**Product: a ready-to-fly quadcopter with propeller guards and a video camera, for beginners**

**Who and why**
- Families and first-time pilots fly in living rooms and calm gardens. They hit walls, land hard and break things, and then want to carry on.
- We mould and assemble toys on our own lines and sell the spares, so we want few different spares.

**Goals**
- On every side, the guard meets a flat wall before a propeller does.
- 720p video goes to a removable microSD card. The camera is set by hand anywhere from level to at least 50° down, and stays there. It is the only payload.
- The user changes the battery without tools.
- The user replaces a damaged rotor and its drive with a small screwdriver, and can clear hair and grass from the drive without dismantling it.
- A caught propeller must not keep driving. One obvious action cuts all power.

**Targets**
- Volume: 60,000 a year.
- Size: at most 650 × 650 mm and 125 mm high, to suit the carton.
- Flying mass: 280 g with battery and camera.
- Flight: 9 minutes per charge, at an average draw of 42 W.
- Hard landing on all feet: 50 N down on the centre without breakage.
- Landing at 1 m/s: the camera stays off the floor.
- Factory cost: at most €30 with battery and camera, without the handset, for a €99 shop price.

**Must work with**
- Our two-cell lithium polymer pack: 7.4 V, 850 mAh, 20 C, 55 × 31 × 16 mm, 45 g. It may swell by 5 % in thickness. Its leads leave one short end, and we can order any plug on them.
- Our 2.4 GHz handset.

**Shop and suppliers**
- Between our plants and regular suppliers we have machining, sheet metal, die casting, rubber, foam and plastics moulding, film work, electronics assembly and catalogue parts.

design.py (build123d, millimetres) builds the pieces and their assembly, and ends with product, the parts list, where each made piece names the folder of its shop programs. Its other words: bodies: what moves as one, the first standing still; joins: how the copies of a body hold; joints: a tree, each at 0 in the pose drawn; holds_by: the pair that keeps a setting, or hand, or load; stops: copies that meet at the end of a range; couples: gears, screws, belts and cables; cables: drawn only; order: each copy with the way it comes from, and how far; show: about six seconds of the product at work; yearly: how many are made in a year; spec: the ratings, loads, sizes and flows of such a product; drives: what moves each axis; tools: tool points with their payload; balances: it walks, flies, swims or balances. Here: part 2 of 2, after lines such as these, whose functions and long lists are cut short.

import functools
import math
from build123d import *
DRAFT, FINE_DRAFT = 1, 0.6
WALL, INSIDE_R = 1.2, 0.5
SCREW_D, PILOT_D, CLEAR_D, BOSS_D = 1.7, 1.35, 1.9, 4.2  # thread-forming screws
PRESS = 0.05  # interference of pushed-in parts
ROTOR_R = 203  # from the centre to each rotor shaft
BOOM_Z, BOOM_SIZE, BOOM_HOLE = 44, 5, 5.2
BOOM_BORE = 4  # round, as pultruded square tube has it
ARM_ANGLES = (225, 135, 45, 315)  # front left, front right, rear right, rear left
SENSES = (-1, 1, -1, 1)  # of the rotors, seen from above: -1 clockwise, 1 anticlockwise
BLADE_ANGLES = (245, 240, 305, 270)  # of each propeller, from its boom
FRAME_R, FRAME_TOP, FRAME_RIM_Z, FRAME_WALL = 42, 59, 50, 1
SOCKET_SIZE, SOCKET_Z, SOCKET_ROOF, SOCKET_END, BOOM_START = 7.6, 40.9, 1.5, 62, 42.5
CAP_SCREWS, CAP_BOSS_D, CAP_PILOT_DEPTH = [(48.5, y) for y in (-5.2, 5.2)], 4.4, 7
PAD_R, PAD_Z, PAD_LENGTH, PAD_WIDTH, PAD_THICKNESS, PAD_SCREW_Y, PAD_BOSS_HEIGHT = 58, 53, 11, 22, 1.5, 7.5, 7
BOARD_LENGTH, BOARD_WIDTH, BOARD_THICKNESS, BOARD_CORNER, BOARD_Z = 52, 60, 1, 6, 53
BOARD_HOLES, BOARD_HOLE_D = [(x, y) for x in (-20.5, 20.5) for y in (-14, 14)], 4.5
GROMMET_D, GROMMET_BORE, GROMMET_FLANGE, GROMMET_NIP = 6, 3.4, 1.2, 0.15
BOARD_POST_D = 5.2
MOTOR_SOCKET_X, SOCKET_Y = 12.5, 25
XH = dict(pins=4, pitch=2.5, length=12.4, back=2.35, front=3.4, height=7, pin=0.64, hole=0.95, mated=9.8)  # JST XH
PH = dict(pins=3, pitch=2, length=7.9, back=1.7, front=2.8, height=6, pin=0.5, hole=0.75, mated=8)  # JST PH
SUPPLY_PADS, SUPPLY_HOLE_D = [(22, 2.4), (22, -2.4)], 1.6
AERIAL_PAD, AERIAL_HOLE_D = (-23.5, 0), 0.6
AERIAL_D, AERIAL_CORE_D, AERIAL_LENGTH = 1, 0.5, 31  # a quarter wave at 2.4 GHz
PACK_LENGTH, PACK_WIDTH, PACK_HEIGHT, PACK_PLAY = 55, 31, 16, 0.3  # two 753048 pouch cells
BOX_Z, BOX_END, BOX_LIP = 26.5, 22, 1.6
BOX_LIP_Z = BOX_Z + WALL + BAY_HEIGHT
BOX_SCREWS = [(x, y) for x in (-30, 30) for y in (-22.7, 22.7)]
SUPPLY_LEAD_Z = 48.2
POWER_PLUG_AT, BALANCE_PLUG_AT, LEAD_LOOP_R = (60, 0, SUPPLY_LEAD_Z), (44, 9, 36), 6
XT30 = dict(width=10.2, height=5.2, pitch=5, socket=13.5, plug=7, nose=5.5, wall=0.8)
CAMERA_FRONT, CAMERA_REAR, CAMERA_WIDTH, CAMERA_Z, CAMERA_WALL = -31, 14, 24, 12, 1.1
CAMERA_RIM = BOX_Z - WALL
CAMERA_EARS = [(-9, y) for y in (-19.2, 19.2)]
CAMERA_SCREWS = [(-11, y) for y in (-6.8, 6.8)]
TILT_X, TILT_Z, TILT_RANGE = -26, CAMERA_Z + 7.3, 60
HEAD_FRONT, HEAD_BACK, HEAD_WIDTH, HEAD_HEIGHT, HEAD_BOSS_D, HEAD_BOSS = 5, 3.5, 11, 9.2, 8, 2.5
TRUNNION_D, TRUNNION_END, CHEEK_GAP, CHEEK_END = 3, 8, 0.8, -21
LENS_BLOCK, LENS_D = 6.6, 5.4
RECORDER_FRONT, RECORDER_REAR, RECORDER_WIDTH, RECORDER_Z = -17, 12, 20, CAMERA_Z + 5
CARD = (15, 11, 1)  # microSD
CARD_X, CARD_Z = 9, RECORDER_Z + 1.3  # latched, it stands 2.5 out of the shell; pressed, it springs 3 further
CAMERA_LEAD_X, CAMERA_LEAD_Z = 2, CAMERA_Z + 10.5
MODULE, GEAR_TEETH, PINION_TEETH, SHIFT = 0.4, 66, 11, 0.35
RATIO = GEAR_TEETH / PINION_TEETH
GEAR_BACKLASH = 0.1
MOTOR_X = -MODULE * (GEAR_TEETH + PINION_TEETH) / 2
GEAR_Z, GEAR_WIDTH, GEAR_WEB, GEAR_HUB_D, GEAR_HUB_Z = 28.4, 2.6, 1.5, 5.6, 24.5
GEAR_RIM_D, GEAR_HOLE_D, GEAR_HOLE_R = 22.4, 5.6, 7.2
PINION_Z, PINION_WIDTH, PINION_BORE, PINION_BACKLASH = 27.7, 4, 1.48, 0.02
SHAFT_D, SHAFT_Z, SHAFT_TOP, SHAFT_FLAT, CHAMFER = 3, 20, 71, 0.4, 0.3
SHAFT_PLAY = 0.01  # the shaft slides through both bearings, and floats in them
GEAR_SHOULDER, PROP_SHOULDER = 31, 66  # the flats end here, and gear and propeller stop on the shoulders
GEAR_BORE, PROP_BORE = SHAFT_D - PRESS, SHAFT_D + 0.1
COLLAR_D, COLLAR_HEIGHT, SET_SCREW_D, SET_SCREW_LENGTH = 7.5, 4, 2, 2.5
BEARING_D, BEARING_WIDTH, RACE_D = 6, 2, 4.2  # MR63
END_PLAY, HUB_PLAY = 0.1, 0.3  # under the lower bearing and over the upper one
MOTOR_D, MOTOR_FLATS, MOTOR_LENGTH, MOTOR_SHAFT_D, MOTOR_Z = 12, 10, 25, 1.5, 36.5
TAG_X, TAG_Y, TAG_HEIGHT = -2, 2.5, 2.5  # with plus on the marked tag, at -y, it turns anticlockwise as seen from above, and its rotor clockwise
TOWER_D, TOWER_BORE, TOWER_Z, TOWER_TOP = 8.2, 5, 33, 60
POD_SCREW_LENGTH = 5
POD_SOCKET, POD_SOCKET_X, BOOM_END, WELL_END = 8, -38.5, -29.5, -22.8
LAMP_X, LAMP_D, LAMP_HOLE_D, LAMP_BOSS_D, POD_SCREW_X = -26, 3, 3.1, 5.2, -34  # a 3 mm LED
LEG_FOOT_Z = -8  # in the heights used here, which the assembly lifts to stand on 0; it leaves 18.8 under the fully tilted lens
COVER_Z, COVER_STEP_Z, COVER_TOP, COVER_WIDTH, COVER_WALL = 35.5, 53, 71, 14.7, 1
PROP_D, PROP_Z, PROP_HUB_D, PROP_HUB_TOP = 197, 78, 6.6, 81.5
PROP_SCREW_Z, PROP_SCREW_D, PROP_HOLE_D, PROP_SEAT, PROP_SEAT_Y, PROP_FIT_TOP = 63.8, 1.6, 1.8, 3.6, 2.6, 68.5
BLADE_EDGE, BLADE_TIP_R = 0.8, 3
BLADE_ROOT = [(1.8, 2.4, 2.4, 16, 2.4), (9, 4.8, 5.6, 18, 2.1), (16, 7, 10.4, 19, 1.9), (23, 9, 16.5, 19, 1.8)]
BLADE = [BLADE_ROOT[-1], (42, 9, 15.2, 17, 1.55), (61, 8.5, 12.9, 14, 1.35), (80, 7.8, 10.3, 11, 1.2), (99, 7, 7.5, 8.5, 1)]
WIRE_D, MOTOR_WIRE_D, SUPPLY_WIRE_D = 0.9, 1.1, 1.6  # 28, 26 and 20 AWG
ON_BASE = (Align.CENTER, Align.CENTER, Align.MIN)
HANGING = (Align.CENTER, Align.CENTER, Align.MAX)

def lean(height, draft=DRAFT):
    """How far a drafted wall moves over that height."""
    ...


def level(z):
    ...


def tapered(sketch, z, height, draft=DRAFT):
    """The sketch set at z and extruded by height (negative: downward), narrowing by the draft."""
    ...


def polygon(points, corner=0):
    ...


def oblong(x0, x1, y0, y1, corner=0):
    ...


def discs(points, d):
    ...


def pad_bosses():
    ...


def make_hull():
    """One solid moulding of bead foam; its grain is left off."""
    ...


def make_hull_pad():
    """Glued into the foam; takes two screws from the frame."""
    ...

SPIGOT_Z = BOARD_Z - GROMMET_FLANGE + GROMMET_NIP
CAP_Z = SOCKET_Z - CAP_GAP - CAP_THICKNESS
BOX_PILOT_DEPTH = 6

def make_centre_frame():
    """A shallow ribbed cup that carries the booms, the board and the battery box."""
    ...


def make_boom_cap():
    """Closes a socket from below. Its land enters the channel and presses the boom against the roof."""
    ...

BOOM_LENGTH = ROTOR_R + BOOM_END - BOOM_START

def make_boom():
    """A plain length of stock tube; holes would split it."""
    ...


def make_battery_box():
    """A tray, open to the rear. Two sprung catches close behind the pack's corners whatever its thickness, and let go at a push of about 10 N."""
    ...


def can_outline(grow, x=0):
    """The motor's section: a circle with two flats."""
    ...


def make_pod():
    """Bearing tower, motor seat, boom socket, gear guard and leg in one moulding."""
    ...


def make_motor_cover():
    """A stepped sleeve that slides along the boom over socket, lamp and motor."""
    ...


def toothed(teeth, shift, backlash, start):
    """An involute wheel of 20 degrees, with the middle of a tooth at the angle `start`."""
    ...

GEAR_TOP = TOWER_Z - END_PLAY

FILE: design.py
def make_main_gear():
    """Six lightening holes, the longer boss below, and a flat in the bore."""
    face = GEAR_Z + GEAR_WIDTH
    with BuildPart() as gear:
        with BuildSketch(level(GEAR_Z)):
            add(toothed(GEAR_TEETH, -SHIFT, GEAR_BACKLASH, 180 / GEAR_TEETH))
        extrude(amount=GEAR_WIDTH)
        add(tapered(discs([(0, 0)], GEAR_RIM_D), face, GEAR_WEB - GEAR_WIDTH, 5), mode=Mode.SUBTRACT)
        fillet(gear.edges(Select.LAST).filter_by(GeomType.CIRCLE).sort_by(Axis.Z)[0], INSIDE_R)
        with BuildSketch(Plane.XZ):
            hub = GEAR_HUB_D / 2
            Polygon((0, GEAR_HUB_Z), (hub - lean(GEAR_Z - GEAR_HUB_Z), GEAR_HUB_Z), (hub, GEAR_Z), (hub - lean(GEAR_TOP - GEAR_Z), GEAR_TOP - 0.8), (RACE_D / 2, GEAR_TOP), (0, GEAR_TOP), align=None)
        revolve(axis=Axis.Z)
        with PolarLocations(GEAR_HOLE_R, 6):
            Cylinder(GEAR_HOLE_D / 2, 2 * TOWER_TOP, align=ON_BASE, mode=Mode.SUBTRACT)
        add(gear_bore(), mode=Mode.SUBTRACT)
    return gear.part


def shaft_flat(z0, z1, play=0):
    """What a flat takes from the shaft, on its -y side."""
    return Solid.make_box(2 * SHAFT_D, SHAFT_D, z1 - z0, Plane((-SHAFT_D, SHAFT_FLAT - 1.5 * SHAFT_D - play, z0)))


def gear_bore():
    with BuildPart() as bore:
        Cylinder(GEAR_BORE / 2, TOWER_TOP, align=ON_BASE)
        add(shaft_flat(0, GEAR_SHOULDER), mode=Mode.SUBTRACT)
    return bore.part


PINION_D = MODULE * (PINION_TEETH + 2 + 2 * SHIFT)


def make_pinion():
    with BuildPart() as pinion:
        with BuildSketch():
            add(toothed(PINION_TEETH, SHIFT, PINION_BACKLASH, 0))
            Circle(PINION_BORE / 2, mode=Mode.SUBTRACT)
        extrude(amount=PINION_WIDTH)
    return pinion.part


def make_rotor_shaft():
    """Plain ground rod: a flat below for gear and set screw, a flat and an M1.6 cross hole above for the propeller."""
    with BuildPart() as shaft:
        with BuildSketch(level(SHAFT_Z)):
            Circle((SHAFT_D - SHAFT_PLAY) / 2)
        extrude(amount=SHAFT_TOP - SHAFT_Z)
        chamfer(shaft.edges().filter_by(GeomType.CIRCLE), CHAMFER)
        add([shaft_flat(SHAFT_Z, GEAR_SHOULDER), shaft_flat(PROP_SHOULDER, SHAFT_TOP)], mode=Mode.SUBTRACT)
        with Locations(Plane.XZ), Locations((0, PROP_SCREW_Z)):
            Cylinder(PROP_SCREW_D / 2, 2 * SHAFT_D, mode=Mode.SUBTRACT)
    return shaft.part


def make_collar():
    """Holds the gear up and takes the thrust; an M2 set screw bears on the shaft's flat."""
    with BuildPart() as collar:
        Cylinder(COLLAR_D / 2, COLLAR_HEIGHT)
        chamfer(collar.edges().filter_by(GeomType.CIRCLE), CHAMFER)
        with Locations((0, 0, COLLAR_HEIGHT / 2)):
            CounterSinkHole(SHAFT_D / 2, SHAFT_D / 2 + CHAMFER, counter_sink_angle=90)
        with BuildSketch(Plane.XZ):
            Circle(SET_SCREW_D / 2)
        extrude(amount=COLLAR_D, mode=Mode.SUBTRACT)
    return collar.part


def blade_point(station, share, lift):
    """A point of a blade's section, from the leading edge (share 0) to the trailing edge (1), `lift` above the chord."""
    radius, ahead, behind, pitch, _ = station
    along = -ahead + share * (ahead + behind)
    return Vector(radius, along * math.cos(math.radians(pitch)), PROP_Z - along * math.sin(math.radians(pitch)) + lift)


def blade_camber(station):
    return 0.05 * (station[1] + station[2]) * min(station[0] / 20, 1)


def blade_section(station):
    upper, lower = ([blade_point(station, 0, side * BLADE_EDGE / 2), blade_point(station, 0.5, blade_camber(station) + side * station[4] / 2), blade_point(station, 1, side * BLADE_EDGE / 2)] for side in (1, -1))
    return Wire([Edge.make_three_point_arc(*upper), Edge.make_line(upper[2], lower[2]), Edge.make_three_point_arc(*lower[::-1]), Edge.make_line(lower[0], upper[0])])


def blade():
    """One blade along +x; its leading edge is at -y."""
    tip, (_, ahead, behind, _, _) = PROP_D / 2, BLADE[-1]
    with BuildPart() as part:
        for stations in (BLADE_ROOT, BLADE):
            add(Solid.make_loft([blade_section(station) for station in stations]))
        with BuildSketch(level(TOWER_TOP)):  # the tip is square, with rounded corners
            add(oblong(tip - 2 * BLADE_TIP_R, tip + BLADE_TIP_R, -2 * ahead, 2 * behind))
            add(polygon([(tip - 3 * BLADE_TIP_R, -ahead - 3), (tip, 0.6 - ahead), (tip, behind - 0.6), (tip - 3 * BLADE_TIP_R, behind + 3.5)], BLADE_TIP_R), mode=Mode.SUBTRACT)
        extrude(amount=TOWER_TOP, mode=Mode.SUBTRACT)
    return part.part


def prop_screw_room(end):
    """The hole and the head's seat for the cross screw, out to y = end."""
    with BuildPart() as room:
        with Locations(Plane.XZ), Locations((0, PROP_SCREW_Z)):
            Cylinder(PROP_HOLE_D / 2, 2 * PROP_HUB_D)
        with BuildSketch(Plane.XZ.offset(-PROP_SEAT_Y)):
            with Locations((0, PROP_SCREW_Z)):
                Circle(PROP_SEAT / 2)
        extrude(amount=PROP_SEAT_Y - end)
    return room.part


@functools.cache
def make_propeller_cw():
    """Two blades, turning clockwise as seen from above. The flat in the hub clocks it and stops on the shaft's shoulder, which lines up the screw's holes."""
    hub, foot = PROP_HUB_D / 2, TOWER_TOP + HUB_PLAY
    with BuildPart() as propeller:
        with BuildSketch(Plane.XZ) as side:
            Polygon((0, foot), (RACE_D / 2, foot), (hub - lean(PROP_Z - foot, 0.8), foot + 1), (hub, PROP_Z), (hub - lean(PROP_HUB_TOP - PROP_Z), PROP_HUB_TOP), (0, PROP_HUB_TOP), align=None)
            fillet(side.vertices().group_by(Axis.Y)[-1].sort_by(Axis.X)[-1], 0.5)
        revolve(axis=Axis.Z)
        with PolarLocations(0, 2):
            add(blade())
        add(Solid.make_cylinder(PROP_BORE / 2, PROP_FIT_TOP) - shaft_flat(PROP_SHOULDER, PROP_FIT_TOP, 0.05), mode=Mode.SUBTRACT)
        add(tapered(discs([(0, 0)], PROP_BORE), PROP_FIT_TOP, PROP_HUB_TOP - PROP_FIT_TOP, -DRAFT), mode=Mode.SUBTRACT)
        add(prop_screw_room(PROP_HUB_D), mode=Mode.SUBTRACT)
    return propeller.part


def make_propeller_ccw():
    with BuildPart() as propeller:
        mirror(make_propeller_cw(), Plane.YZ)
    return propeller.part


# ---------------------------------------------------------------- camera

CHEEK_Y = HEAD_WIDTH / 2 + CHEEK_GAP
CAMERA_FLOOR = CAMERA_Z + CAMERA_WALL
# The floor's edge stops the lens head at the end of its tilt
FLOOR_EDGE = TILT_X + (HEAD_HEIGHT / 2 - (TILT_Z - CAMERA_FLOOR) * math.cos(math.radians(TILT_RANGE))) / math.sin(math.radians(TILT_RANGE))
SLOT_HALF = TRUNNION_D / 2 + 0.1
CARD_SLOT_HALF = CARD[1] / 2 + 0.5


def camera_outline(inset=0):
    return oblong(CAMERA_FRONT + inset, CAMERA_REAR - inset, inset - CAMERA_WIDTH / 2, CAMERA_WIDTH / 2 - inset, 2 - inset)


def camera_room():
    """All that the shell's core forms: the tub, the gap between the cheeks and the notches in the rim."""
    depth = CAMERA_FLOOR - CAMERA_RIM
    with BuildSketch() as plan:
        add(camera_outline(CAMERA_WALL))
        add(oblong(CAMERA_FRONT, CHEEK_END, -CHEEK_Y - CAMERA_WALL, CHEEK_Y + CAMERA_WALL), mode=Mode.SUBTRACT)
    gap = CHEEK_Y + lean(CAMERA_RIM - TILT_Z, FINE_DRAFT)
    with BuildPart() as room:
        add(tapered(plan.sketch, CAMERA_RIM, depth, FINE_DRAFT))
        add(tapered(oblong(CAMERA_FRONT - 1, CHEEK_END + 1, -gap, gap), CAMERA_RIM, depth, FINE_DRAFT))
        with BuildSketch(level(CAMERA_FLOOR)):
            add(oblong(CAMERA_FRONT - 0.8, FLOOR_EDGE, -gap + lean(-depth, FINE_DRAFT), gap - lean(-depth, FINE_DRAFT)))
        extrude(amount=-CAMERA_WALL)
        with BuildSketch(Plane.XZ):
            with Locations((TILT_X, TILT_Z)):
                Circle(SLOT_HALF)
            Polygon((TILT_X - SLOT_HALF, TILT_Z), (TILT_X + SLOT_HALF, TILT_Z), (TILT_X + SLOT_HALF + 0.1, CAMERA_RIM), (TILT_X - SLOT_HALF - 0.1, CAMERA_RIM), align=None)
        extrude(amount=TRUNNION_END, both=True)
        add(tapered(oblong(CAMERA_REAR - 3, CAMERA_REAR + 1, -CARD_SLOT_HALF, CARD_SLOT_HALF), CAMERA_RIM, CARD_Z - 0.3 - CAMERA_RIM))
        add(tapered(oblong(CAMERA_LEAD_X - 2.2, CAMERA_LEAD_X + 2.2, -CAMERA_WIDTH / 2 - 1, -CAMERA_WIDTH / 2 + 3), CAMERA_RIM, CAMERA_LEAD_Z - 1 - CAMERA_RIM))
    return room.part


CAMERA_SCREW_Z = RECORDER_Z - 1


def camera_wells():
    return tapered(discs(CAMERA_SCREWS, 3.8), CAMERA_Z, CAMERA_SCREW_Z - CAMERA_Z)


def make_camera_shell():
    """A vented tub with two cheeks for the lens head."""
    with BuildPart() as shell:
        add(tapered(camera_outline(), CAMERA_RIM, CAMERA_Z - CAMERA_RIM, FINE_DRAFT))
        fillet(shell.edges().group_by(Axis.Z)[0], 0.6)
        add(camera_room(), mode=Mode.SUBTRACT)
        add(tapered(discs(CAMERA_SCREWS, 5.8), CAMERA_FLOOR, RECORDER_Z - CAMERA_FLOOR))
        for side in (1, -1):  # ledges under the recorder's rear end
            add(tapered(oblong(RECORDER_REAR - 4, RECORDER_REAR - 3, *sorted((side * (RECORDER_WIDTH / 2 - 1.5), side * (CAMERA_WIDTH / 2 - 0.6)))), CAMERA_FLOOR, RECORDER_Z - CAMERA_FLOOR))
        add(camera_wells(), mode=Mode.SUBTRACT)
        with Locations(*CAMERA_SCREWS):
            Cylinder(CLEAR_D / 2, 2 * RECORDER_Z, mode=Mode.SUBTRACT)
        with BuildSketch(level(CAMERA_Z)):
            with Locations((2.5, 0)), GridLocations(3, 3.4, 6, 5):
                Circle(0.65)
        extrude(amount=CAMERA_WALL, mode=Mode.SUBTRACT)
    return shell.part


def make_camera_lid():
    """Closes the shell, holds the trunnions and the recorder down, and has the ears for the battery box."""
    head_top = TILT_Z + HEAD_HEIGHT / 2
    with BuildPart() as lid:
        with BuildSketch(level(CAMERA_RIM)):
            add(camera_outline())
            with Locations((CAMERA_EARS[0][0], 0)):
                SlotCenterToCenter(2 * CAMERA_EARS[1][1], 6, rotation=90)
            add(discs(CAMERA_EARS, CLEAR_D), mode=Mode.SUBTRACT)
        extrude(amount=WALL)
        add(tapered(discs(CAMERA_SCREWS, BOSS_D), CAMERA_RIM, RECORDER_Z + 1 - CAMERA_RIM))
        for side in (1, -1):
            across = sorted((side * (CHEEK_Y + 0.05), side * (CHEEK_Y + 0.05 + CAMERA_WALL)))
            add(tapered(oblong(TILT_X - TRUNNION_D / 2, TILT_X + TRUNNION_D / 2, *across), CAMERA_RIM, TILT_Z + SLOT_HALF - CAMERA_RIM, FINE_DRAFT))
        add(tapered(oblong(CAMERA_REAR - CAMERA_WALL, CAMERA_REAR, 0.2 - CARD_SLOT_HALF, CARD_SLOT_HALF - 0.2), CAMERA_RIM, CARD_Z + CARD[2] + 0.6 - CAMERA_RIM, FINE_DRAFT))
        add(tapered(oblong(TILT_X - HEAD_FRONT + 0.7, TILT_X - HEAD_FRONT + 1.8, -3, 3), CAMERA_RIM, head_top - CAMERA_RIM))  # stops the head level
        with BuildSketch(level(RECORDER_Z + 1)):
            add(discs(CAMERA_SCREWS, PILOT_D))
        extrude(amount=BOX_PILOT_DEPTH + 1, mode=Mode.SUBTRACT)
    return lid.part


def lens_room(end):
    with BuildPart() as room:
        with BuildSketch(Plane.YZ.offset(end)):
            Rectangle(LENS_BLOCK + 0.3, LENS_BLOCK + 0.3)
        extrude(amount=1.2 - HEAD_FRONT - end, taper=FINE_DRAFT)
        with BuildSketch(Plane.YZ):
            Circle((LENS_D + 0.2) / 2)
        extrude(amount=-HEAD_FRONT - HEAD_BOSS)
    return room.part


def make_lens_head():
    """It looks along -x and tilts about y on two trunnions."""
    with BuildPart() as head:
        for length in (-HEAD_FRONT, HEAD_BACK):
            with BuildSketch(Plane.YZ):
                RectangleRounded(HEAD_WIDTH, HEAD_HEIGHT, 0.8)
            extrude(amount=length, taper=0.5)
        with BuildSketch(Plane.YZ.offset(-HEAD_FRONT)):
            Circle(HEAD_BOSS_D / 2)
        extrude(amount=-HEAD_BOSS, taper=DRAFT)
        Cylinder(TRUNNION_D / 2, 2 * TRUNNION_END, rotation=(90, 0, 0))
        chamfer(head.faces().filter_by(Axis.Y).edges(), CHAMFER)
        add(lens_room(HEAD_BACK), mode=Mode.SUBTRACT)
    return head.part


# ---------------------------------------------------------------- control board

# Sockets on the board, which is seen from its parts' side: x, y, turn, series
SOCKETS = [(sx * MOTOR_SOCKET_X, sy * SOCKET_Y, 90 + 90 * sy, XH) for sx, sy in ((-1, 1), (-1, -1), (1, -1), (1, 1))] + [(0, SOCKET_Y, 180, PH)]


def pins_of(series):
    return [((k - (series["pins"] - 1) / 2) * series["pitch"], 0) for k in range(series["pins"])]


def board_outline():
    x, y, c = BOARD_LENGTH / 2, BOARD_WIDTH / 2, BOARD_CORNER
    return [(x - c, y), (c - x, y), (-x, y - c), (-x, c - y), (c - x, -y), (x - c, -y), (x, c - y), (x, y - c)]


def make_control_board():
    with BuildPart() as board:
        with BuildSketch():
            add(polygon(board_outline()))
            for points, d in ((BOARD_HOLES, BOARD_HOLE_D), (SUPPLY_PADS, SUPPLY_HOLE_D), ([AERIAL_PAD], AERIAL_HOLE_D)):
                add(discs(points, d), mode=Mode.SUBTRACT)
            for x, y, _, series in SOCKETS:
                with Locations((x, y)):
                    add(discs(pins_of(series), series["hole"]), mode=Mode.SUBTRACT)
        extrude(amount=BOARD_THICKNESS)
    return board.part


# ---------------------------------------------------------------- bought parts


def make_ring(outer, bore, height):
    with BuildPart() as ring:
        Cylinder(outer / 2, height, align=ON_BASE)
        Hole(bore / 2)
    return ring.part


def make_motor_can():
    """Its face is on z = 0, the shaft points down and the two solder tags stand on top."""
    with BuildPart() as can:
        add(can_outline(0))
        extrude(amount=MOTOR_LENGTH)
        fillet(can.edges().group_by(Axis.Z)[0], 0.4)
        Cylinder(2.5, 1, align=HANGING)
        with Locations((0, 0, MOTOR_LENGTH)):
            Cylinder(2, 1, align=ON_BASE)
            with Locations((TAG_X, TAG_Y + 0.3), (TAG_X, -TAG_Y - 0.3)):
                Box(0.3, 1.5, TAG_HEIGHT, align=ON_BASE)
        Cylinder(MOTOR_SHAFT_D / 2 + 0.02, 2 * MOTOR_LENGTH - 2, mode=Mode.SUBTRACT)
    return can.part


def make_motor_shaft():
    with BuildPart() as shaft:
        with BuildSketch(level(PINION_Z - 0.5 - MOTOR_Z)):
            Circle(MOTOR_SHAFT_D / 2)
        extrude(amount=MOTOR_LENGTH - 1.05 + MOTOR_Z - PINION_Z + 0.5)
    return shaft.part


def make_screw(d, length, head_d, head_height, point):
    """A pan head with a cross recess; the shank points to -z."""
    with BuildPart() as screw:
        Cylinder(head_d / 2, head_height, align=ON_BASE)
        fillet(screw.edges().sort_by(Axis.Z)[-1], 0.4 * head_height)
        Cylinder(d / 2, length, align=HANGING)
        chamfer(screw.edges().sort_by(Axis.Z)[0], point)
        with BuildSketch(level(head_height)):
            with PolarLocations(0, 2, angular_range=180):
                Rectangle(0.55 * head_d, 0.12 * head_d)
        extrude(amount=-0.6 * head_height, mode=Mode.SUBTRACT)
    return screw.part


def make_tapping_screw(length, point=0.6):
    return make_screw(SCREW_D, length, 3.2, 1.4, point)


def make_washer_screw(length):
    with BuildPart() as screw:
        add(make_tapping_screw(length))
        Cylinder(BOARD_POST_D / 2, 0.4, align=ON_BASE)
    return screw.part


def make_grommet():
    """Its groove starts at z = 0."""
    with BuildPart() as grommet:
        with Locations((0, 0, BOARD_THICKNESS / 2)):
            Cylinder(GROMMET_D / 2, BOARD_THICKNESS + 2 * GROMMET_FLANGE)
        chamfer(grommet.edges().filter_by(GeomType.CIRCLE), CHAMFER)
        add(make_ring(2 * GROMMET_D, BOARD_HOLE_D, BOARD_THICKNESS), mode=Mode.SUBTRACT)
        Hole(GROMMET_BORE / 2)
    return grommet.part


def make_set_screw():
    with BuildPart() as screw:
        Cylinder(SET_SCREW_D / 2, SET_SCREW_LENGTH, align=HANGING)
        chamfer(screw.edges().sort_by(Axis.Z)[0], 0.25)
        with BuildSketch():
            RegularPolygon(0.45, 6, major_radius=False)
        extrude(amount=-1, mode=Mode.SUBTRACT)
    return screw.part


def make_lamp():
    with BuildPart() as lamp:
        Cylinder(LAMP_D / 2, 5.2, align=ON_BASE)
        fillet(lamp.edges().sort_by(Axis.Z)[-1], 1.4)
        Cylinder(1.9, 1, align=ON_BASE)
        with GridLocations(2.5, 0, 2, 1):
            Box(0.5, 0.5, 4, align=HANGING)
    return lamp.part


def make_o_ring():
    with BuildPart() as ring:
        Torus(TRUNNION_D / 2 + 0.5, 0.5)
    return ring.part


def plug_section(series):
    """The plug's body with its two key ribs."""
    half, wall = series["length"] / 2, 0.75
    with BuildSketch() as section:
        add(oblong(wall - half, half - wall, wall - series["front"], series["back"] - wall))
        for x, _ in (pins_of(series)[0], pins_of(series)[-1]):
            add(oblong(x - 0.4, x + 0.4, 0, series["back"]))
    return section.sketch


def make_socket(series):
    with BuildPart() as socket:
        add(oblong(-series["length"] / 2, series["length"] / 2, -series["front"], series["back"]))
        extrude(amount=series["height"])
        with BuildSketch(level(2)):
            add(plug_section(series))
        extrude(amount=series["height"], mode=Mode.SUBTRACT)
        with BuildSketch(level(-3.4)):
            add(discs(pins_of(series), series["pin"] * 1.35))
        extrude(amount=3.4 + series["height"] - 1)
    return socket.part


def make_plug(series):
    with BuildPart() as plug:
        with BuildSketch(level(2)):
            add(plug_section(series))
            add(discs(pins_of(series), series["pin"] * 1.35), mode=Mode.SUBTRACT)
        extrude(amount=series["mated"] - 2)
        with BuildSketch(level(series["mated"])):
            add(oblong(-series["length"] / 2, series["length"] / 2, 0.75 - series["front"], series["back"] - 0.75))
        extrude(amount=-1)
    return plug.part


def plug_nose(less=0):
    """The keyed nose of the XT30; it points along -x."""
    with BuildPart() as nose:
        with BuildSketch(Plane.YZ) as section:
            Rectangle(XT30["width"] - 2 * XT30["wall"] - less, XT30["height"] - 2 * XT30["wall"] - less)
            chamfer(section.vertices().group_by(Axis.X)[-1], 1)
        extrude(amount=-XT30["nose"])
    return nose.part


def make_power_plug():
    """The battery's half."""
    with BuildPart() as plug:
        Box(XT30["plug"], XT30["width"], XT30["height"], align=(Align.MIN, Align.CENTER, Align.CENTER))
        add(plug_nose())
    return plug.part


def make_power_socket():
    """The aircraft's half."""
    with BuildPart() as socket:
        Box(XT30["socket"], XT30["width"], XT30["height"], align=(Align.MAX, Align.CENTER, Align.CENTER))
        add(plug_nose(PRESS), mode=Mode.SUBTRACT)
    return socket.part


def make_balance_plug():
    with BuildPart() as plug:
        Box(7.5, 8.2, 4)
        with Locations((0, 0, 2)), GridLocations(0, 5, 1, 2):
            Box(6, 0.8, 1.2)
    return plug.part


def make_aerial():
    """Stiff wire; its bare end points to -z."""
    with BuildPart() as aerial:
        Cylinder(AERIAL_D / 2, AERIAL_LENGTH, align=ON_BASE)
        Cylinder(AERIAL_CORE_D / 2, 2 * BOARD_THICKNESS, align=HANGING)
    return aerial.part


def make_battery():
    with BuildPart() as pack:
        Box(PACK_LENGTH, PACK_WIDTH, PACK_HEIGHT, align=ON_BASE)
        fillet(pack.edges().filter_by(Axis.X), 2)
    return pack.part


def make_recorder():
    """The camera's board, with its chip below and the push-push card socket and the ribbon's socket above."""
    with BuildPart() as recorder:
        with BuildSketch(level(RECORDER_Z)):
            add(oblong(RECORDER_FRONT, RECORDER_REAR, -RECORDER_WIDTH / 2, RECORDER_WIDTH / 2, 1))
            add(discs(CAMERA_SCREWS, CLEAR_D), mode=Mode.SUBTRACT)
        extrude(amount=1)
        with Locations((0, 0, RECORDER_Z)):
            Box(9, 9, 1.2, align=HANGING)
        with Locations((RECORDER_REAR - 7, 0, RECORDER_Z + 1)):
            Box(14, 13, 1.8, align=ON_BASE)
        with Locations((-10, 0, RECORDER_Z + 1)):
            Box(3, 7, 1.2, align=ON_BASE)
        with Locations((CARD_X, 0, CARD_Z)):
            Box(*CARD, align=ON_BASE, mode=Mode.SUBTRACT)
    return recorder.part


def make_card():
    with BuildPart() as card:
        Box(*CARD, align=ON_BASE)
    return card.part


def make_lens_module():
    with BuildPart() as module:
        with BuildSketch(Plane.YZ.offset(1.2 - HEAD_FRONT)):
            Rectangle(LENS_BLOCK, LENS_BLOCK)
        extrude(amount=4.5)
        with BuildSketch(Plane.YZ):
            Circle(LENS_D / 2)
        extrude(amount=0.4 - HEAD_FRONT - HEAD_BOSS)
        with BuildSketch(Plane.YZ.offset(0.4 - HEAD_FRONT - HEAD_BOSS)):
            Circle(1.5)
        extrude(amount=0.6, taper=40, mode=Mode.SUBTRACT)
    return module.part


# ---------------------------------------------------------------- places

UPWARD = Rot(180, 0, 0)  # a screw that is driven from below
STAND = Pos(0, 0, -LEG_FOOT_Z)  # lifts every piece, so that the feet stand on the floor at 0
ARMS = [STAND * Rot(0, 0, angle) for angle in ARM_ANGLES]
PODS = [arm * Pos(ROTOR_R, 0, 0) for arm in ARMS]
ROTORS = [pod * Rot(0, 0, angle) for pod, angle in zip(PODS, BLADE_ANGLES)]
SPINDLES = [pod * Pos(MOTOR_X, 0, 0) * Rot(0, 0, -RATIO * angle) for pod, angle in zip(PODS, BLADE_ANGLES)]
BEARING_LEVELS = (TOWER_Z, TOWER_TOP - BEARING_WIDTH)
BOARD = STAND * Pos(0, 0, BOARD_Z + BOARD_THICKNESS) * UPWARD
PLUGS = [BOARD * Pos(x, y, BOARD_THICKNESS) * Rot(0, 0, turn) for x, y, turn, _ in SOCKETS]
HEAD = STAND * Pos(TILT_X, 0, TILT_Z)
COLLAR_Z = GEAR_HUB_Z - COLLAR_HEIGHT / 2

if __name__ == "__main__":
    pad, cap, boom, pod, cover = make_hull_pad(), make_boom_cap(), make_boom(), make_pod(), make_motor_cover()
    can, spindle, pinion, gear = make_motor_can(), make_motor_shaft(), make_pinion(), make_main_gear()
    shaft, collar, set_screw, lamp = make_rotor_shaft(), make_collar(), make_set_screw(), make_lamp()
    clockwise, anticlockwise = make_propeller_cw(), make_propeller_ccw()
    outer_ring, inner_ring = make_ring(BEARING_D, RACE_D + 0.1, BEARING_WIDTH), make_ring(RACE_D, SHAFT_D, BEARING_WIDTH)
    screw, long_screw = make_tapping_screw(6), make_tapping_screw(8)
    board_screw, pod_screw = make_washer_screw(6), make_tapping_screw(POD_SCREW_LENGTH, 0.2)
    prop_screw = make_screw(PROP_SCREW_D, 5, 3.2, 1.3, 0.2)
    grommet, o_ring = make_grommet(), make_o_ring()
    motor_socket, motor_plug = make_socket(XH), make_plug(XH)
    assembly = Compound(children=[
        STAND * make_hull(),  # Hull-1
        *[arm * Pos(0, 0, PAD_Z) * pad for arm in ARMS],  # Hull pad
        STAND * Rot(0, 0, 45) * make_centre_frame(),  # Centre frame-1
        *[arm * Pos(BOOM_START, 0, BOOM_Z) * boom for arm in ARMS],  # Boom
        *[arm * cap for arm in ARMS],  # Boom cap
        *[place * pod for place in PODS],  # Pod
        *[place * cover for place in PODS],  # Motor cover
        *[place * Pos(MOTOR_X, 0, MOTOR_Z) * can for place in PODS],  # Motor
        *[place * Pos(0, 0, MOTOR_Z) * spindle for place in SPINDLES],  # Motor shaft
        *[place * Pos(0, 0, PINION_Z) * pinion for place in SPINDLES],  # Pinion
        *[place * Pos(LAMP_X, 0, BOOM_Z - BOOM_HOLE / 2 + 1) * Rot(180, 0, 90) * lamp for place in PODS],  # Lamp
        *[place * Pos(0, 0, z) * outer_ring for place in PODS for z in BEARING_LEVELS],  # Bearing outer ring
        *[place * Pos(0, 0, z) * inner_ring for place in PODS for z in BEARING_LEVELS],  # Bearing inner ring
        *[place * shaft for place in ROTORS],  # Rotor shaft
        *[place * gear for place in ROTORS],  # Main gear
        *[place * Pos(0, 0, COLLAR_Z) * collar for place in ROTORS],  # Collar
        *[place * Pos(0, SHAFT_FLAT - SHAFT_D / 2 - SET_SCREW_LENGTH, COLLAR_Z) * Rot(90, 0, 0) * set_screw for place in ROTORS],  # Set screw
        ROTORS[0] * clockwise,  # Red propeller CW-1
        ROTORS[1] * anticlockwise,  # Red propeller CCW-1
        ROTORS[2] * clockwise,  # Black propeller CW-1
        ROTORS[3] * anticlockwise,  # Black propeller CCW-1
        *[place * Pos(0, PROP_SEAT_Y, PROP_SCREW_Z) * Rot(-90, 0, 0) * prop_screw for place in ROTORS],  # Propeller screw
        *[place * Pos(POD_SCREW_X, 0, COVER_Z) * UPWARD * pod_screw for place in PODS],  # Pod screw
        *[arm * Pos(x, y, CAP_Z) * UPWARD * long_screw for arm in ARMS for x, y in CAP_SCREWS],  # Pinch screw
        *[arm * Pos(x, y, PAD_Z - PAD_THICKNESS) * UPWARD * screw for arm in ARMS for x, y in pad_bosses()],  # Hull screw
        BOARD * make_control_board(),  # Control board-1
        *[STAND * Pos(x, y, BOARD_Z) * grommet for x, y in BOARD_HOLES],  # Board damper
        *[STAND * Pos(x, y, SPIGOT_Z) * UPWARD * board_screw for x, y in BOARD_HOLES],  # Board screw
        *[place * motor_socket for place in PLUGS[:4]],  # Motor socket
        *[place * motor_plug for place in PLUGS[:4]],  # Motor plug
        PLUGS[4] * make_socket(PH),  # Camera socket-1
        PLUGS[4] * make_plug(PH),  # Camera plug-1

        BOARD * Pos(*AERIAL_PAD, 0) * UPWARD * make_aerial(),  # Aerial-1
        STAND * make_battery_box(),  # Battery box-1
        *[STAND * Pos(x, y, BOX_LIP_Z) * UPWARD * screw for x, y in BOX_SCREWS],  # Box screw
        STAND * Pos(0, 0, BOX_Z + WALL) * make_battery(),  # Battery-1
        STAND * Pos(POWER_PLUG_AT) * make_power_plug(),  # Battery plug-1
        STAND * Pos(POWER_PLUG_AT) * make_power_socket(),  # Supply socket-1
        STAND * Pos(BALANCE_PLUG_AT) * make_balance_plug(),  # Balance plug-1
        STAND * make_camera_shell(),  # Camera shell-1
        STAND * make_camera_lid(),  # Camera lid-1
        HEAD * make_lens_head(),  # Lens head-1
        HEAD * make_lens_module(),  # Lens module-1
        *[HEAD * Pos(0, side * (HEAD_WIDTH + CHEEK_GAP) / 2, 0) * Rot(90, 0, 0) * o_ring for side in (1, -1)],  # Friction ring
        STAND * make_recorder(),  # Recorder board-1
        STAND * Pos(CARD_X, 0, CARD_Z) * make_card(),  # Memory card-1
        *[STAND * Pos(x, y, CAMERA_SCREW_Z) * UPWARD * screw for x, y in CAMERA_SCREWS],  # Camera screw
        *[STAND * Pos(x, y, CAMERA_RIM) * UPWARD * screw for x, y in CAMERA_EARS],  # Mount screw
    ])


def spot(place, point):
    return [round(v, 2) for v in (place * Pos(point)).position]


def way(place, direction):
    return [round(v, 3) for v in ((place * Pos(direction)).position - place.position).normalized()]


def through(place, *stations, body="airframe"):
    return [[body, spot(place, point), way(place, direction)] for point, direction in stations]


def pod_lead(arm, pin):
    """One of the four wires from a motor plug through the boom to the motor's tag or the lamp's leg.

    Pin 0 is plus. It goes to the marked tag (-y) under a clockwise rotor, and to the other tag under an anticlockwise one, whose motor so runs backward.
    """
    lamp = pin > 1
    side = (SENSES[arm], -SENSES[arm], -1, 1)[pin]
    y, z = 0.7 * side, BOOM_Z + (-0.7 if lamp else 0.7)
    x0, y0, z0 = spot(PLUGS[arm], (*pins_of(XH)[pin], XH["mated"]))
    outward = math.copysign(1, x0)
    loop = through(Location(), ((x0, y0, z0), (0, 0, -1)), ((x0 + 3.6 * outward, y0, z0 - 3.6), (outward, 0, 0)))
    boom = through(ARMS[arm], ((FRAME_R - FRAME_WALL, y, z), (1, 0, 0)), ((BOOM_START + 5, y, z), (1, 0, 0)), ((ROTOR_R + BOOM_END - 5, y, z), (1, 0, 0)))
    if lamp:
        return loop + boom + through(PODS[arm], ((BOOM_END, y, z), (1, 0, 0)), ((LAMP_X - 0.25, 1.25 * side, z), (1, 0, 0)))
    tag_z = MOTOR_Z + MOTOR_LENGTH + TAG_HEIGHT - 0.7
    return loop + boom + through(PODS[arm], ((BOOM_END - 0.5, y, z), (1, 0, 0)), ((LAMP_X - 0.7, 1.2 * side, z + 3.5), (0.1, 0, 1)), ((LAMP_X + 1.8, 2 * side, tag_z - 4.5), (0.25, 0, 1)),
                                 ((MOTOR_X + TAG_X - 0.15, TAG_Y * side, tag_z), (1, 0, 0)))


def supply_lead(pad, side):
    """From the board's supply pad through the frame's lug to the aircraft's half of the power plug."""
    (x, y), (px, _, pz) = pad, POWER_PLUG_AT
    return through(STAND, ((x, -y, BOARD_Z), (0, 0, -1)), ((x + BOARD_Z - SUPPLY_LEAD_Z, -y, SUPPLY_LEAD_Z), (1, 0, 0)), ((FRAME_R + 0.5, -y, SUPPLY_LEAD_Z), (1, 0, 0)),
                   ((px - XT30["socket"], -side * XT30["pitch"] / 2, pz), (1, 0, 0)))


def battery_lead(side):
    """From the pack's rear end, up in a loop to its half of the power plug."""
    px, _, pz = POWER_PLUG_AT
    end, y, low = px + XT30["plug"], -side * XT30["pitch"] / 2, pz - 2 * LEAD_LOOP_R
    return through(STAND, ((PACK_LENGTH / 2, -9 - 0.9 * side, low), (1, 0, 0)), ((end + 2, y, low), (1, 0, 0)),
                   ((end + 2 + LEAD_LOOP_R, y, pz - LEAD_LOOP_R), (0, 0, 1)), ((end + 2, y, pz), (-1, 0, 0)), ((end, y, pz), (-1, 0, 0)))


def balance_lead(k):
    x, y, z = BALANCE_PLUG_AT
    return through(STAND, ((PACK_LENGTH / 2, y + 1.2 * k, z), (1, 0, 0)), ((x - 3.75, y + 2.5 * k, z), (1, 0, 0)))


def camera_lead(pin):
    x, y, z = spot(PLUGS[4], (*pins_of(PH)[pin], PH["mated"]))
    inside = CAMERA_LEAD_X + 0.55 * x
    return through(Location(), ((x, y, z), (0, 0, -1))) + through(STAND, ((inside, y, CAMERA_LEAD_Z + 8), (0, 0, -1)), ((inside, y + 8, CAMERA_LEAD_Z + 0.5), (0, 1, 0)),
                   ((inside, 0.6 - CAMERA_WIDTH / 2, CAMERA_LEAD_Z), (0, 1, -0.2)), ((inside, 2.4 - RECORDER_WIDTH / 2, RECORDER_Z + 1), (0, 0, -1)))


def copies(name, count, first=1):
    return [f"{name}-{k}" for k in range(first, first + count)]


def put(what, direction, travel):
    return {"put": what if isinstance(what, list) else [what], "from": direction, "travel": travel}


UP, DOWN = [0, 0, 1], [0, 0, -1]
PROPELLERS = ["Red propeller CW-1", "Red propeller CCW-1", "Black propeller CW-1", "Black propeller CCW-1"]
BOARD_SOCKETS = copies("Motor socket", 4) + ["Camera socket-1"]
NUMBERS = (1, 2, 3, 4)


def arm_steps(n):
    """An arm is built, wired and run by itself: the bare ends of its plug's lead are fed through the boom and soldered before the cover slides home."""
    inboard = way(ARMS[n - 1], (-1, 0, 0))
    return [
        {"put": [f"Pod-{n}"]},
        put([f"Bearing outer ring-{2 * n - 1}", f"Bearing inner ring-{2 * n - 1}"], DOWN, 40),
        put([f"Bearing outer ring-{2 * n}", f"Bearing inner ring-{2 * n}"], UP, 10),
        put(f"Lamp-{n}", UP, 30),
        {"group": f"motor {n}", "steps": [{"put": [f"Motor-{n}", f"Motor shaft-{n}"]}, put(f"Pinion-{n}", DOWN, 10)]},
        put(f"@motor {n}", UP, 40),
        put(f"Boom-{n}", inboard, 15),
        put(f"Motor cover-{n}", inboard, BOOM_LENGTH + 25),
        put(f"Pod screw-{n}", DOWN, 10),
        {"group": f"spindle {n}", "steps": [{"put": [f"Rotor shaft-{n}"]}, put(f"Main gear-{n}", DOWN, 15), put(f"Collar-{n}", DOWN, 10), put(f"Set screw-{n}", way(ROTORS[n - 1], (0, -1, 0)), 6)]},
        put(f"@spindle {n}", DOWN, 75),
        put(PROPELLERS[n - 1], UP, 25),
        put(f"Propeller screw-{n}", way(ROTORS[n - 1], (0, 1, 0)), 10),
    ]


def made(folder, material, finish="black plastic"):
    return {"folder": folder, "material": material, "finish": finish}


def tapping(length):
    return {"bought": f"TAPPING {SCREW_D}x{length}", "finish": "nickel"}


def special_screw(kind, length, grams):
    return {"bought": f"{kind} {SCREW_D} x {length}", "material": "cold-heading steel C10C", "finish": "nickel", "grams": grams,
            "threads": [{"male": True, "d": SCREW_D, "pitch": -0.64, "from": [0, 0, 0], "to": [0, 0, -length]}]}


MOTOR = {"bought": "brushed DC motor N50, 7.4 V, 15 W, 36000 rpm, shaft 1.5", "finish": "zinc steel"}
BEARING = {"bought": "ball bearing MR63, 3 x 6 x 2", "material": "bearing steel 100Cr6", "finish": "steel"}
WIRE_COLOURS = {-1: ("red", "blue", "yellow", "green"), 1: ("white", "black", "yellow", "green")}  # by the rotor's sense, so that the two kinds of arm are told apart

product = {
    "name": "Camera quadcopter with foam guard hull",
    "yearly": 60000,
    "balances": True,
    "pieces": {
        "Hull": made("hull", "foam", "#35373c foam"),  # expanded polypropylene of FOAM_DENSITY from a steam-chest mould
        "Hull pad": made("hull_pad", "ABS"),
        "Centre frame": made("centre_frame", "PA6-GF30"),
        "Boom cap": made("boom_cap", "PA6-GF30"),
        "Pod": made("pod", "PA6-GF30"),
        "Motor cover": made("motor_cover", "ABS"),
        "Pinion": {"folder": "pinion", "material": "brass C360", "finish": "brass"},
        "Main gear": made("main_gear", "acetal (POM)", "white plastic"),
        "Rotor shaft": {"folder": "rotor_shaft", "material": "stainless steel 303", "finish": "stainless steel",
                        "threads": [{"male": False, "d": PROP_SCREW_D, "pitch": 0.35, "from": [0, SHAFT_D / 2, PROP_SCREW_Z], "to": [0, -SHAFT_D / 2, PROP_SCREW_Z]}]},
        "Collar": {"folder": "collar", "material": "brass C360", "finish": "brass"},
        "Red propeller CW": made("propeller_cw", "PP", "#f0402e plastic"),
        "Red propeller CCW": made("propeller_ccw", "PP", "#f0402e plastic"),
        "Black propeller CW": made("propeller_cw", "PP", "#2a2f3a plastic"),
        "Black propeller CCW": made("propeller_ccw", "PP", "#2a2f3a plastic"),
        "Control board": {"folder": "control_board", "material": "FR4", "finish": "red plastic"},  # the red is solder mask
        "Battery box": made("battery_box", "ABS"),
        "Camera shell": made("camera_shell", "ABS"),
        "Camera lid": made("camera_lid", "ABS"),
        "Lens head": made("lens_head", "ABS"),
        "Boom": {"bought": f"pultruded carbon-fibre square tube {BOOM_SIZE} x {BOOM_SIZE}, bore {BOOM_BORE}, cut to {BOOM_LENGTH:g}", "material": "carbon fibre", "finish": "black plastic", "grams": 2.5},
        "Motor": {**MOTOR, "grams": 11.5},
        "Motor shaft": {**MOTOR, "grams": 0.45},
        "Bearing outer ring": {**BEARING, "grams": 0.14},
        "Bearing inner ring": {**BEARING, "grams": 0.07},
        "Lamp": {"bought": "LED 3", "finish": "clear"},
        "Set screw": {"bought": "ISO4026 M2x2.5"},  # with a thread-locking patch
        "Propeller screw": {"bought": "ISO7045 M1.6x5", "finish": "nickel"},  # with a thread-locking patch
        "Pod screw": special_screw("blunt thread-forming pan-head screw PB", POD_SCREW_LENGTH, 0.17),  # its head clamps the cover, and its tip stays clear of the boom
        "Hull screw": tapping(6),
        "Box screw": tapping(6),
        "Camera screw": tapping(6),
        "Mount screw": tapping(6),
        "Board screw": special_screw("thread-forming washer-head screw PWA", 6, 0.21),
        "Pinch screw": tapping(8),
        "Board damper": {"bought": f"silicone damping grommet for a {BOARD_HOLE_D} mm hole, bore {GROMMET_BORE}, 1 mm panel", "material": "silicone", "finish": "white rubber", "grams": 0.06},
        "Friction ring": {"bought": "ORING 3x1"},
        "Motor socket": {"bought": "board socket JST B4B-XH-A, 4 pins, 3 A", "finish": "white plastic", "grams": 0.4},
        "Motor plug": {"bought": "wire plug JST XHP-4, 4 pins, 3 A", "material": "PA6", "finish": "white plastic", "grams": 0.3},
        "Camera socket": {"bought": "board socket JST B3B-PH-K, 3 pins, 2 A", "finish": "white plastic", "grams": 0.2},
        "Camera plug": {"bought": "wire plug JST PHR-3, 3 pins, 2 A", "material": "PA6", "finish": "white plastic", "grams": 0.15},
        "Aerial": {"bought": "2.4 GHz quarter-wave wire aerial, 31 mm", "material": "copper", "finish": "grey plastic", "grams": 0.08},
        "Battery": {"bought": "lithium polymer battery pack 2S 753048, 7.4 V, 850 mAh, 20 C, with protection board and thermistor", "finish": "blue plastic", "grams": 45},
        "Battery plug": {"bought": "power plug XT30U-F, 2 pins, 15 A", "material": "PA6", "finish": "yellow plastic", "grams": 0.8},
        "Supply socket": {"bought": "power socket XT30U-M, 2 pins, 15 A", "material": "PA6", "finish": "yellow plastic", "grams": 0.9},
        "Balance plug": {"bought": "balance plug JST XHP-3, 3 pins", "material": "PA6", "finish": "white plastic", "grams": 0.25},
        "Recorder board": {"bought": "720p video recorder module with push-push microSD socket, 7.4 V, 0.8 W", "finish": "green paint", "grams": 2.6},
        "Lens module": {"bought": "720p CMOS camera module with lens, 6.6 x 6.6", "finish": "black plastic", "grams": 0.5},
        "Memory card": {"bought": "microSD card, 1 GB", "finish": "black plastic", "grams": 0.25},
    },
    "bodies": {
        "airframe": ["Centre frame-1"],
        **{f"rotor {n}": [PROPELLERS[n - 1], *(f"{name}-{n}" for name in ("Rotor shaft", "Main gear", "Collar", "Set screw", "Propeller screw")), *copies("Bearing inner ring", 2, 2 * n - 1)] for n in NUMBERS},
        **{f"armature {n}": [f"Motor shaft-{n}", f"Pinion-{n}"] for n in NUMBERS},
        "camera head": ["Lens head-1", "Lens module-1", *copies("Friction ring", 2)],
    },
    "joins": [
        *[[f"Hull pad-{n}", "Hull-1", "glue"] for n in NUMBERS],
        *[[f"Boom-{n}", f"Pod-{n}", "glue"] for n in NUMBERS],  # epoxy on the roughened tube, cured on a jig that holds the tower square; the socket's faces take bending and twist
        *[[f"Boom-{n}", f"Boom cap-{n}", "clamp"] for n in NUMBERS],
        *[[f"Motor-{n}", f"Pod-{n}", "press"] for n in NUMBERS],
        *[[f"Lamp-{n}", f"Pod-{n}", "glue"] for n in NUMBERS],  # a drop in the well, which also holds the soldered legs apart
        *[[ring, f"Pod-{n}", "press"] for n in NUMBERS for ring in copies("Bearing outer ring", 2, 2 * n - 1)],
        *[[f"Main gear-{n}", f"Rotor shaft-{n}", "press"] for n in NUMBERS],
        *[[f"Pinion-{n}", f"Motor shaft-{n}", "press"] for n in NUMBERS],
        *[[part, "Control board-1", "solder"] for part in BOARD_SOCKETS + ["Aerial-1"]],
        # The plugs hold by their sprung contacts and friction locks, and are pulled by hand
        *[[f"Motor plug-{n}", f"Motor socket-{n}", "press"] for n in NUMBERS],
        ["Camera plug-1", "Camera socket-1", "press"],
        ["Battery plug-1", "Supply socket-1", "press"],
        ["Battery-1", "Battery box-1", "snap"],
        ["Lens module-1", "Lens head-1", "glue"],
        ["Memory card-1", "Recorder board-1", "press"],  # the socket's latch holds it, and a push lets it spring out
    ],
    "joints": [
        *[{"name": f"rotor {n}", "type": "hinge", "on": "airframe", "moves": f"rotor {n}", "at": spot(PODS[n - 1], (0, 0, BOOM_Z)), "axis": UP} for n in NUMBERS],
        *[{"name": f"motor {n}", "type": "hinge", "on": "airframe", "moves": f"armature {n}", "at": spot(PODS[n - 1], (MOTOR_X, 0, BOOM_Z)), "axis": UP} for n in NUMBERS],
        {"name": "camera tilt", "type": "hinge", "on": "airframe", "moves": "camera head", "at": spot(HEAD, (0, 0, 0)), "axis": [0, -1, 0], "range": [0, TILT_RANGE], "holds_by": ["Friction ring-1", "Camera shell-1"]},
    ],
    "stops": [{"joint": "camera tilt", "at": 0, "between": ["Lens head-1", "Camera lid-1"]}, {"joint": "camera tilt", "at": TILT_RANGE, "between": ["Lens head-1", "Camera shell-1"]}],
    "couples": [{"follows": f"motor {n}", "drive": f"rotor {n}", "ratio": -RATIO, "between": [f"Pinion-{n}", f"Main gear-{n}"]} for n in NUMBERS],
    # A rotor takes 11.6 mN m at 3600 rpm to hover 320 g; at 20 mN m and 4700 rpm the four lift 550 g
    "drives": [{"joint": f"rotor {n}", "by": [f"Motor-{n}", f"Motor shaft-{n}"], "rated": 0.012, "peak": 0.02, "speed": 4700 * 6, "brake": False} for n in NUMBERS],
    "tools": [{"on": "Battery box-1", "at": spot(STAND, (CAMERA_EARS[0][0], 0, BOX_Z)), "payload_kg": 0.014}],
    # Rails: 7.4 V from the pack through the XT30 plug and the 15 A fuse F1, 5.3 A in hover and 11 A at full throttle; 3.3 V, 60 mA from regulator U1 for controller U2, gyro U3 and radio U4.
    # Motors 1 to 4: MOSFETs Q1 to Q4 (2.6 A each at full speed), sockets J2 to J5, two wires through each boom.
    # Motors 1 and 3 (red and blue) have plus on the marked tag and drive the clockwise rotors; 2 and 4 (white and black) have it on the other tag and run the other way.
    # A blocked motor would draw 8 A. U2 reads each motor's current at its shunt, R20 to R23, and holds it to 3 A, at a start too; if that much flows at under half duty for 0.1 s, it stops all four.
    # Lamps 1 to 4: MOSFET Q5 and a resistor each (10 mA), the same sockets, the yellow and green wires through the booms.
    # Camera: 7.4 V, 0.1 A, and its trigger on J6; a ribbon from the recorder to the lens module. Aerial: a quarter wave of wire on J7.
    # There are no brakes, encoders or stop button: loss of the radio link stops the motors, and pulling the XT30 plug cuts everything.
    "cables": [
        *[{"d": WIRE_D if pin > 1 else MOTOR_WIRE_D, "finish": f"{WIRE_COLOURS[SENSES[arm]][pin]} plastic", "through": pod_lead(arm, pin)} for arm in range(4) for pin in range(4)],
        *[{"d": SUPPLY_WIRE_D, "finish": f"{colour} plastic", "through": lead} for colour, pad, side in zip(("red", "black"), SUPPLY_PADS, (1, -1)) for lead in (supply_lead(pad, side), battery_lead(side))],
        *[{"d": WIRE_D, "finish": f"{colour} plastic", "through": balance_lead(k)} for colour, k in (("red", -1), ("white", 0), ("black", 1))],
        *[{"d": WIRE_D, "finish": f"{colour} plastic", "through": camera_lead(pin)} for pin, colour in enumerate(("red", "black", "yellow"))],
        {"d": 0.3, "finish": "orange plastic", "through": through(HEAD, ((5.7 - HEAD_FRONT, 0, 0), (1, 0, 0)), ((HEAD_BACK + 1, 0, 0), (1, 0, 0)), body="camera head")
         + through(STAND, ((TILT_X + 10, 0, TILT_Z + 3), (1, 0, 0)), ((-11.5, 0, RECORDER_Z + 1.6), (1, 0, 0)))},
    ],
    "order": [
        {"put": ["Centre frame-1"]},
        {"group": "board", "steps": [{"put": ["Control board-1"]}, put(BOARD_SOCKETS, DOWN, 10), put("Aerial-1", UP, 10), put(copies("Board damper", 4), DOWN, 10)]},
        put("@board", DOWN, 50),
        put(copies("Board screw", 4), DOWN, 25),
        *[step for n in NUMBERS for step in ({"group": f"arm {n}", "steps": arm_steps(n)}, put(f"@arm {n}", DOWN, 15), put(f"Boom cap-{n}", DOWN, 10), put(copies("Pinch screw", 2, 2 * n - 1), DOWN, 12))],
        put(copies("Motor plug", 4), DOWN, 15),
        put("Battery box-1", DOWN, 25),
        put(copies("Box screw", 4), DOWN, 25),
        {"group": "hull", "steps": [{"put": ["Hull-1"]}, put(copies("Hull pad", 4), DOWN, 25)]},
        put("@hull", UP, 60),
        put(copies("Hull screw", 8), DOWN, 20),
        {"group": "lens head", "steps": [{"put": ["Lens head-1"]}, put("Lens module-1", [1, 0, 0], 15), put("Friction ring-1", [0, 1, 0], 6), put("Friction ring-2", [0, -1, 0], 6)]},
        {"group": "camera", "steps": [{"put": ["Camera shell-1"]}, put("Recorder board-1", UP, 15), put("@lens head", UP, 15), put("Camera lid-1", UP, 12), put(copies("Camera screw", 2), DOWN, 15)]},
        put("@camera", DOWN, 15),
        put(copies("Mount screw", 2), DOWN, 20),
        put("Camera plug-1", DOWN, 25),
        put("Memory card-1", [1, 0, 0], 20),
        put("Battery-1", [1, 0, 0], 70),
        # The power and balance plugs hang on their leads in the hull's bay, with no holder
        {"group": "power plug", "steps": [{"put": ["Supply socket-1"]}, put("Battery plug-1", [1, 0, 0], 10)]},
        put("@power plug", DOWN, 25),
        put("Balance plug-1", DOWN, 25),
    ],
    "show": [
        {"move": {"camera tilt": 45}, "seconds": 1},
        {"light": True, "seconds": 0.5},
        {"move": {f"rotor {n}": 360 * sense for n, sense in zip(NUMBERS, SENSES)}, "seconds": 1.5, "steady": True},
        {"move": {f"rotor {n}": 2520 * sense for n, sense in zip(NUMBERS, SENSES)}, "seconds": 3, "steady": True},
        {"move": {"camera tilt": 0}, "seconds": 0.7},
    ],
    # With its solid hull of 68 g at FOAM_DENSITY the aircraft weighs about 320 g, wires included. Hover takes 39 W and steering a little more, which empties the pack in 9 minutes.
    "spec": {"size": [568, 584, 117], "grams": 280, "volts": 7.4, "watts": 42, "run_hours": 0.15,
             "loads": [{"on": "Centre frame-1", "newtons": 50, "way": DOWN, "at": spot(STAND, (0, 0, FRAME_TOP))}]},
}
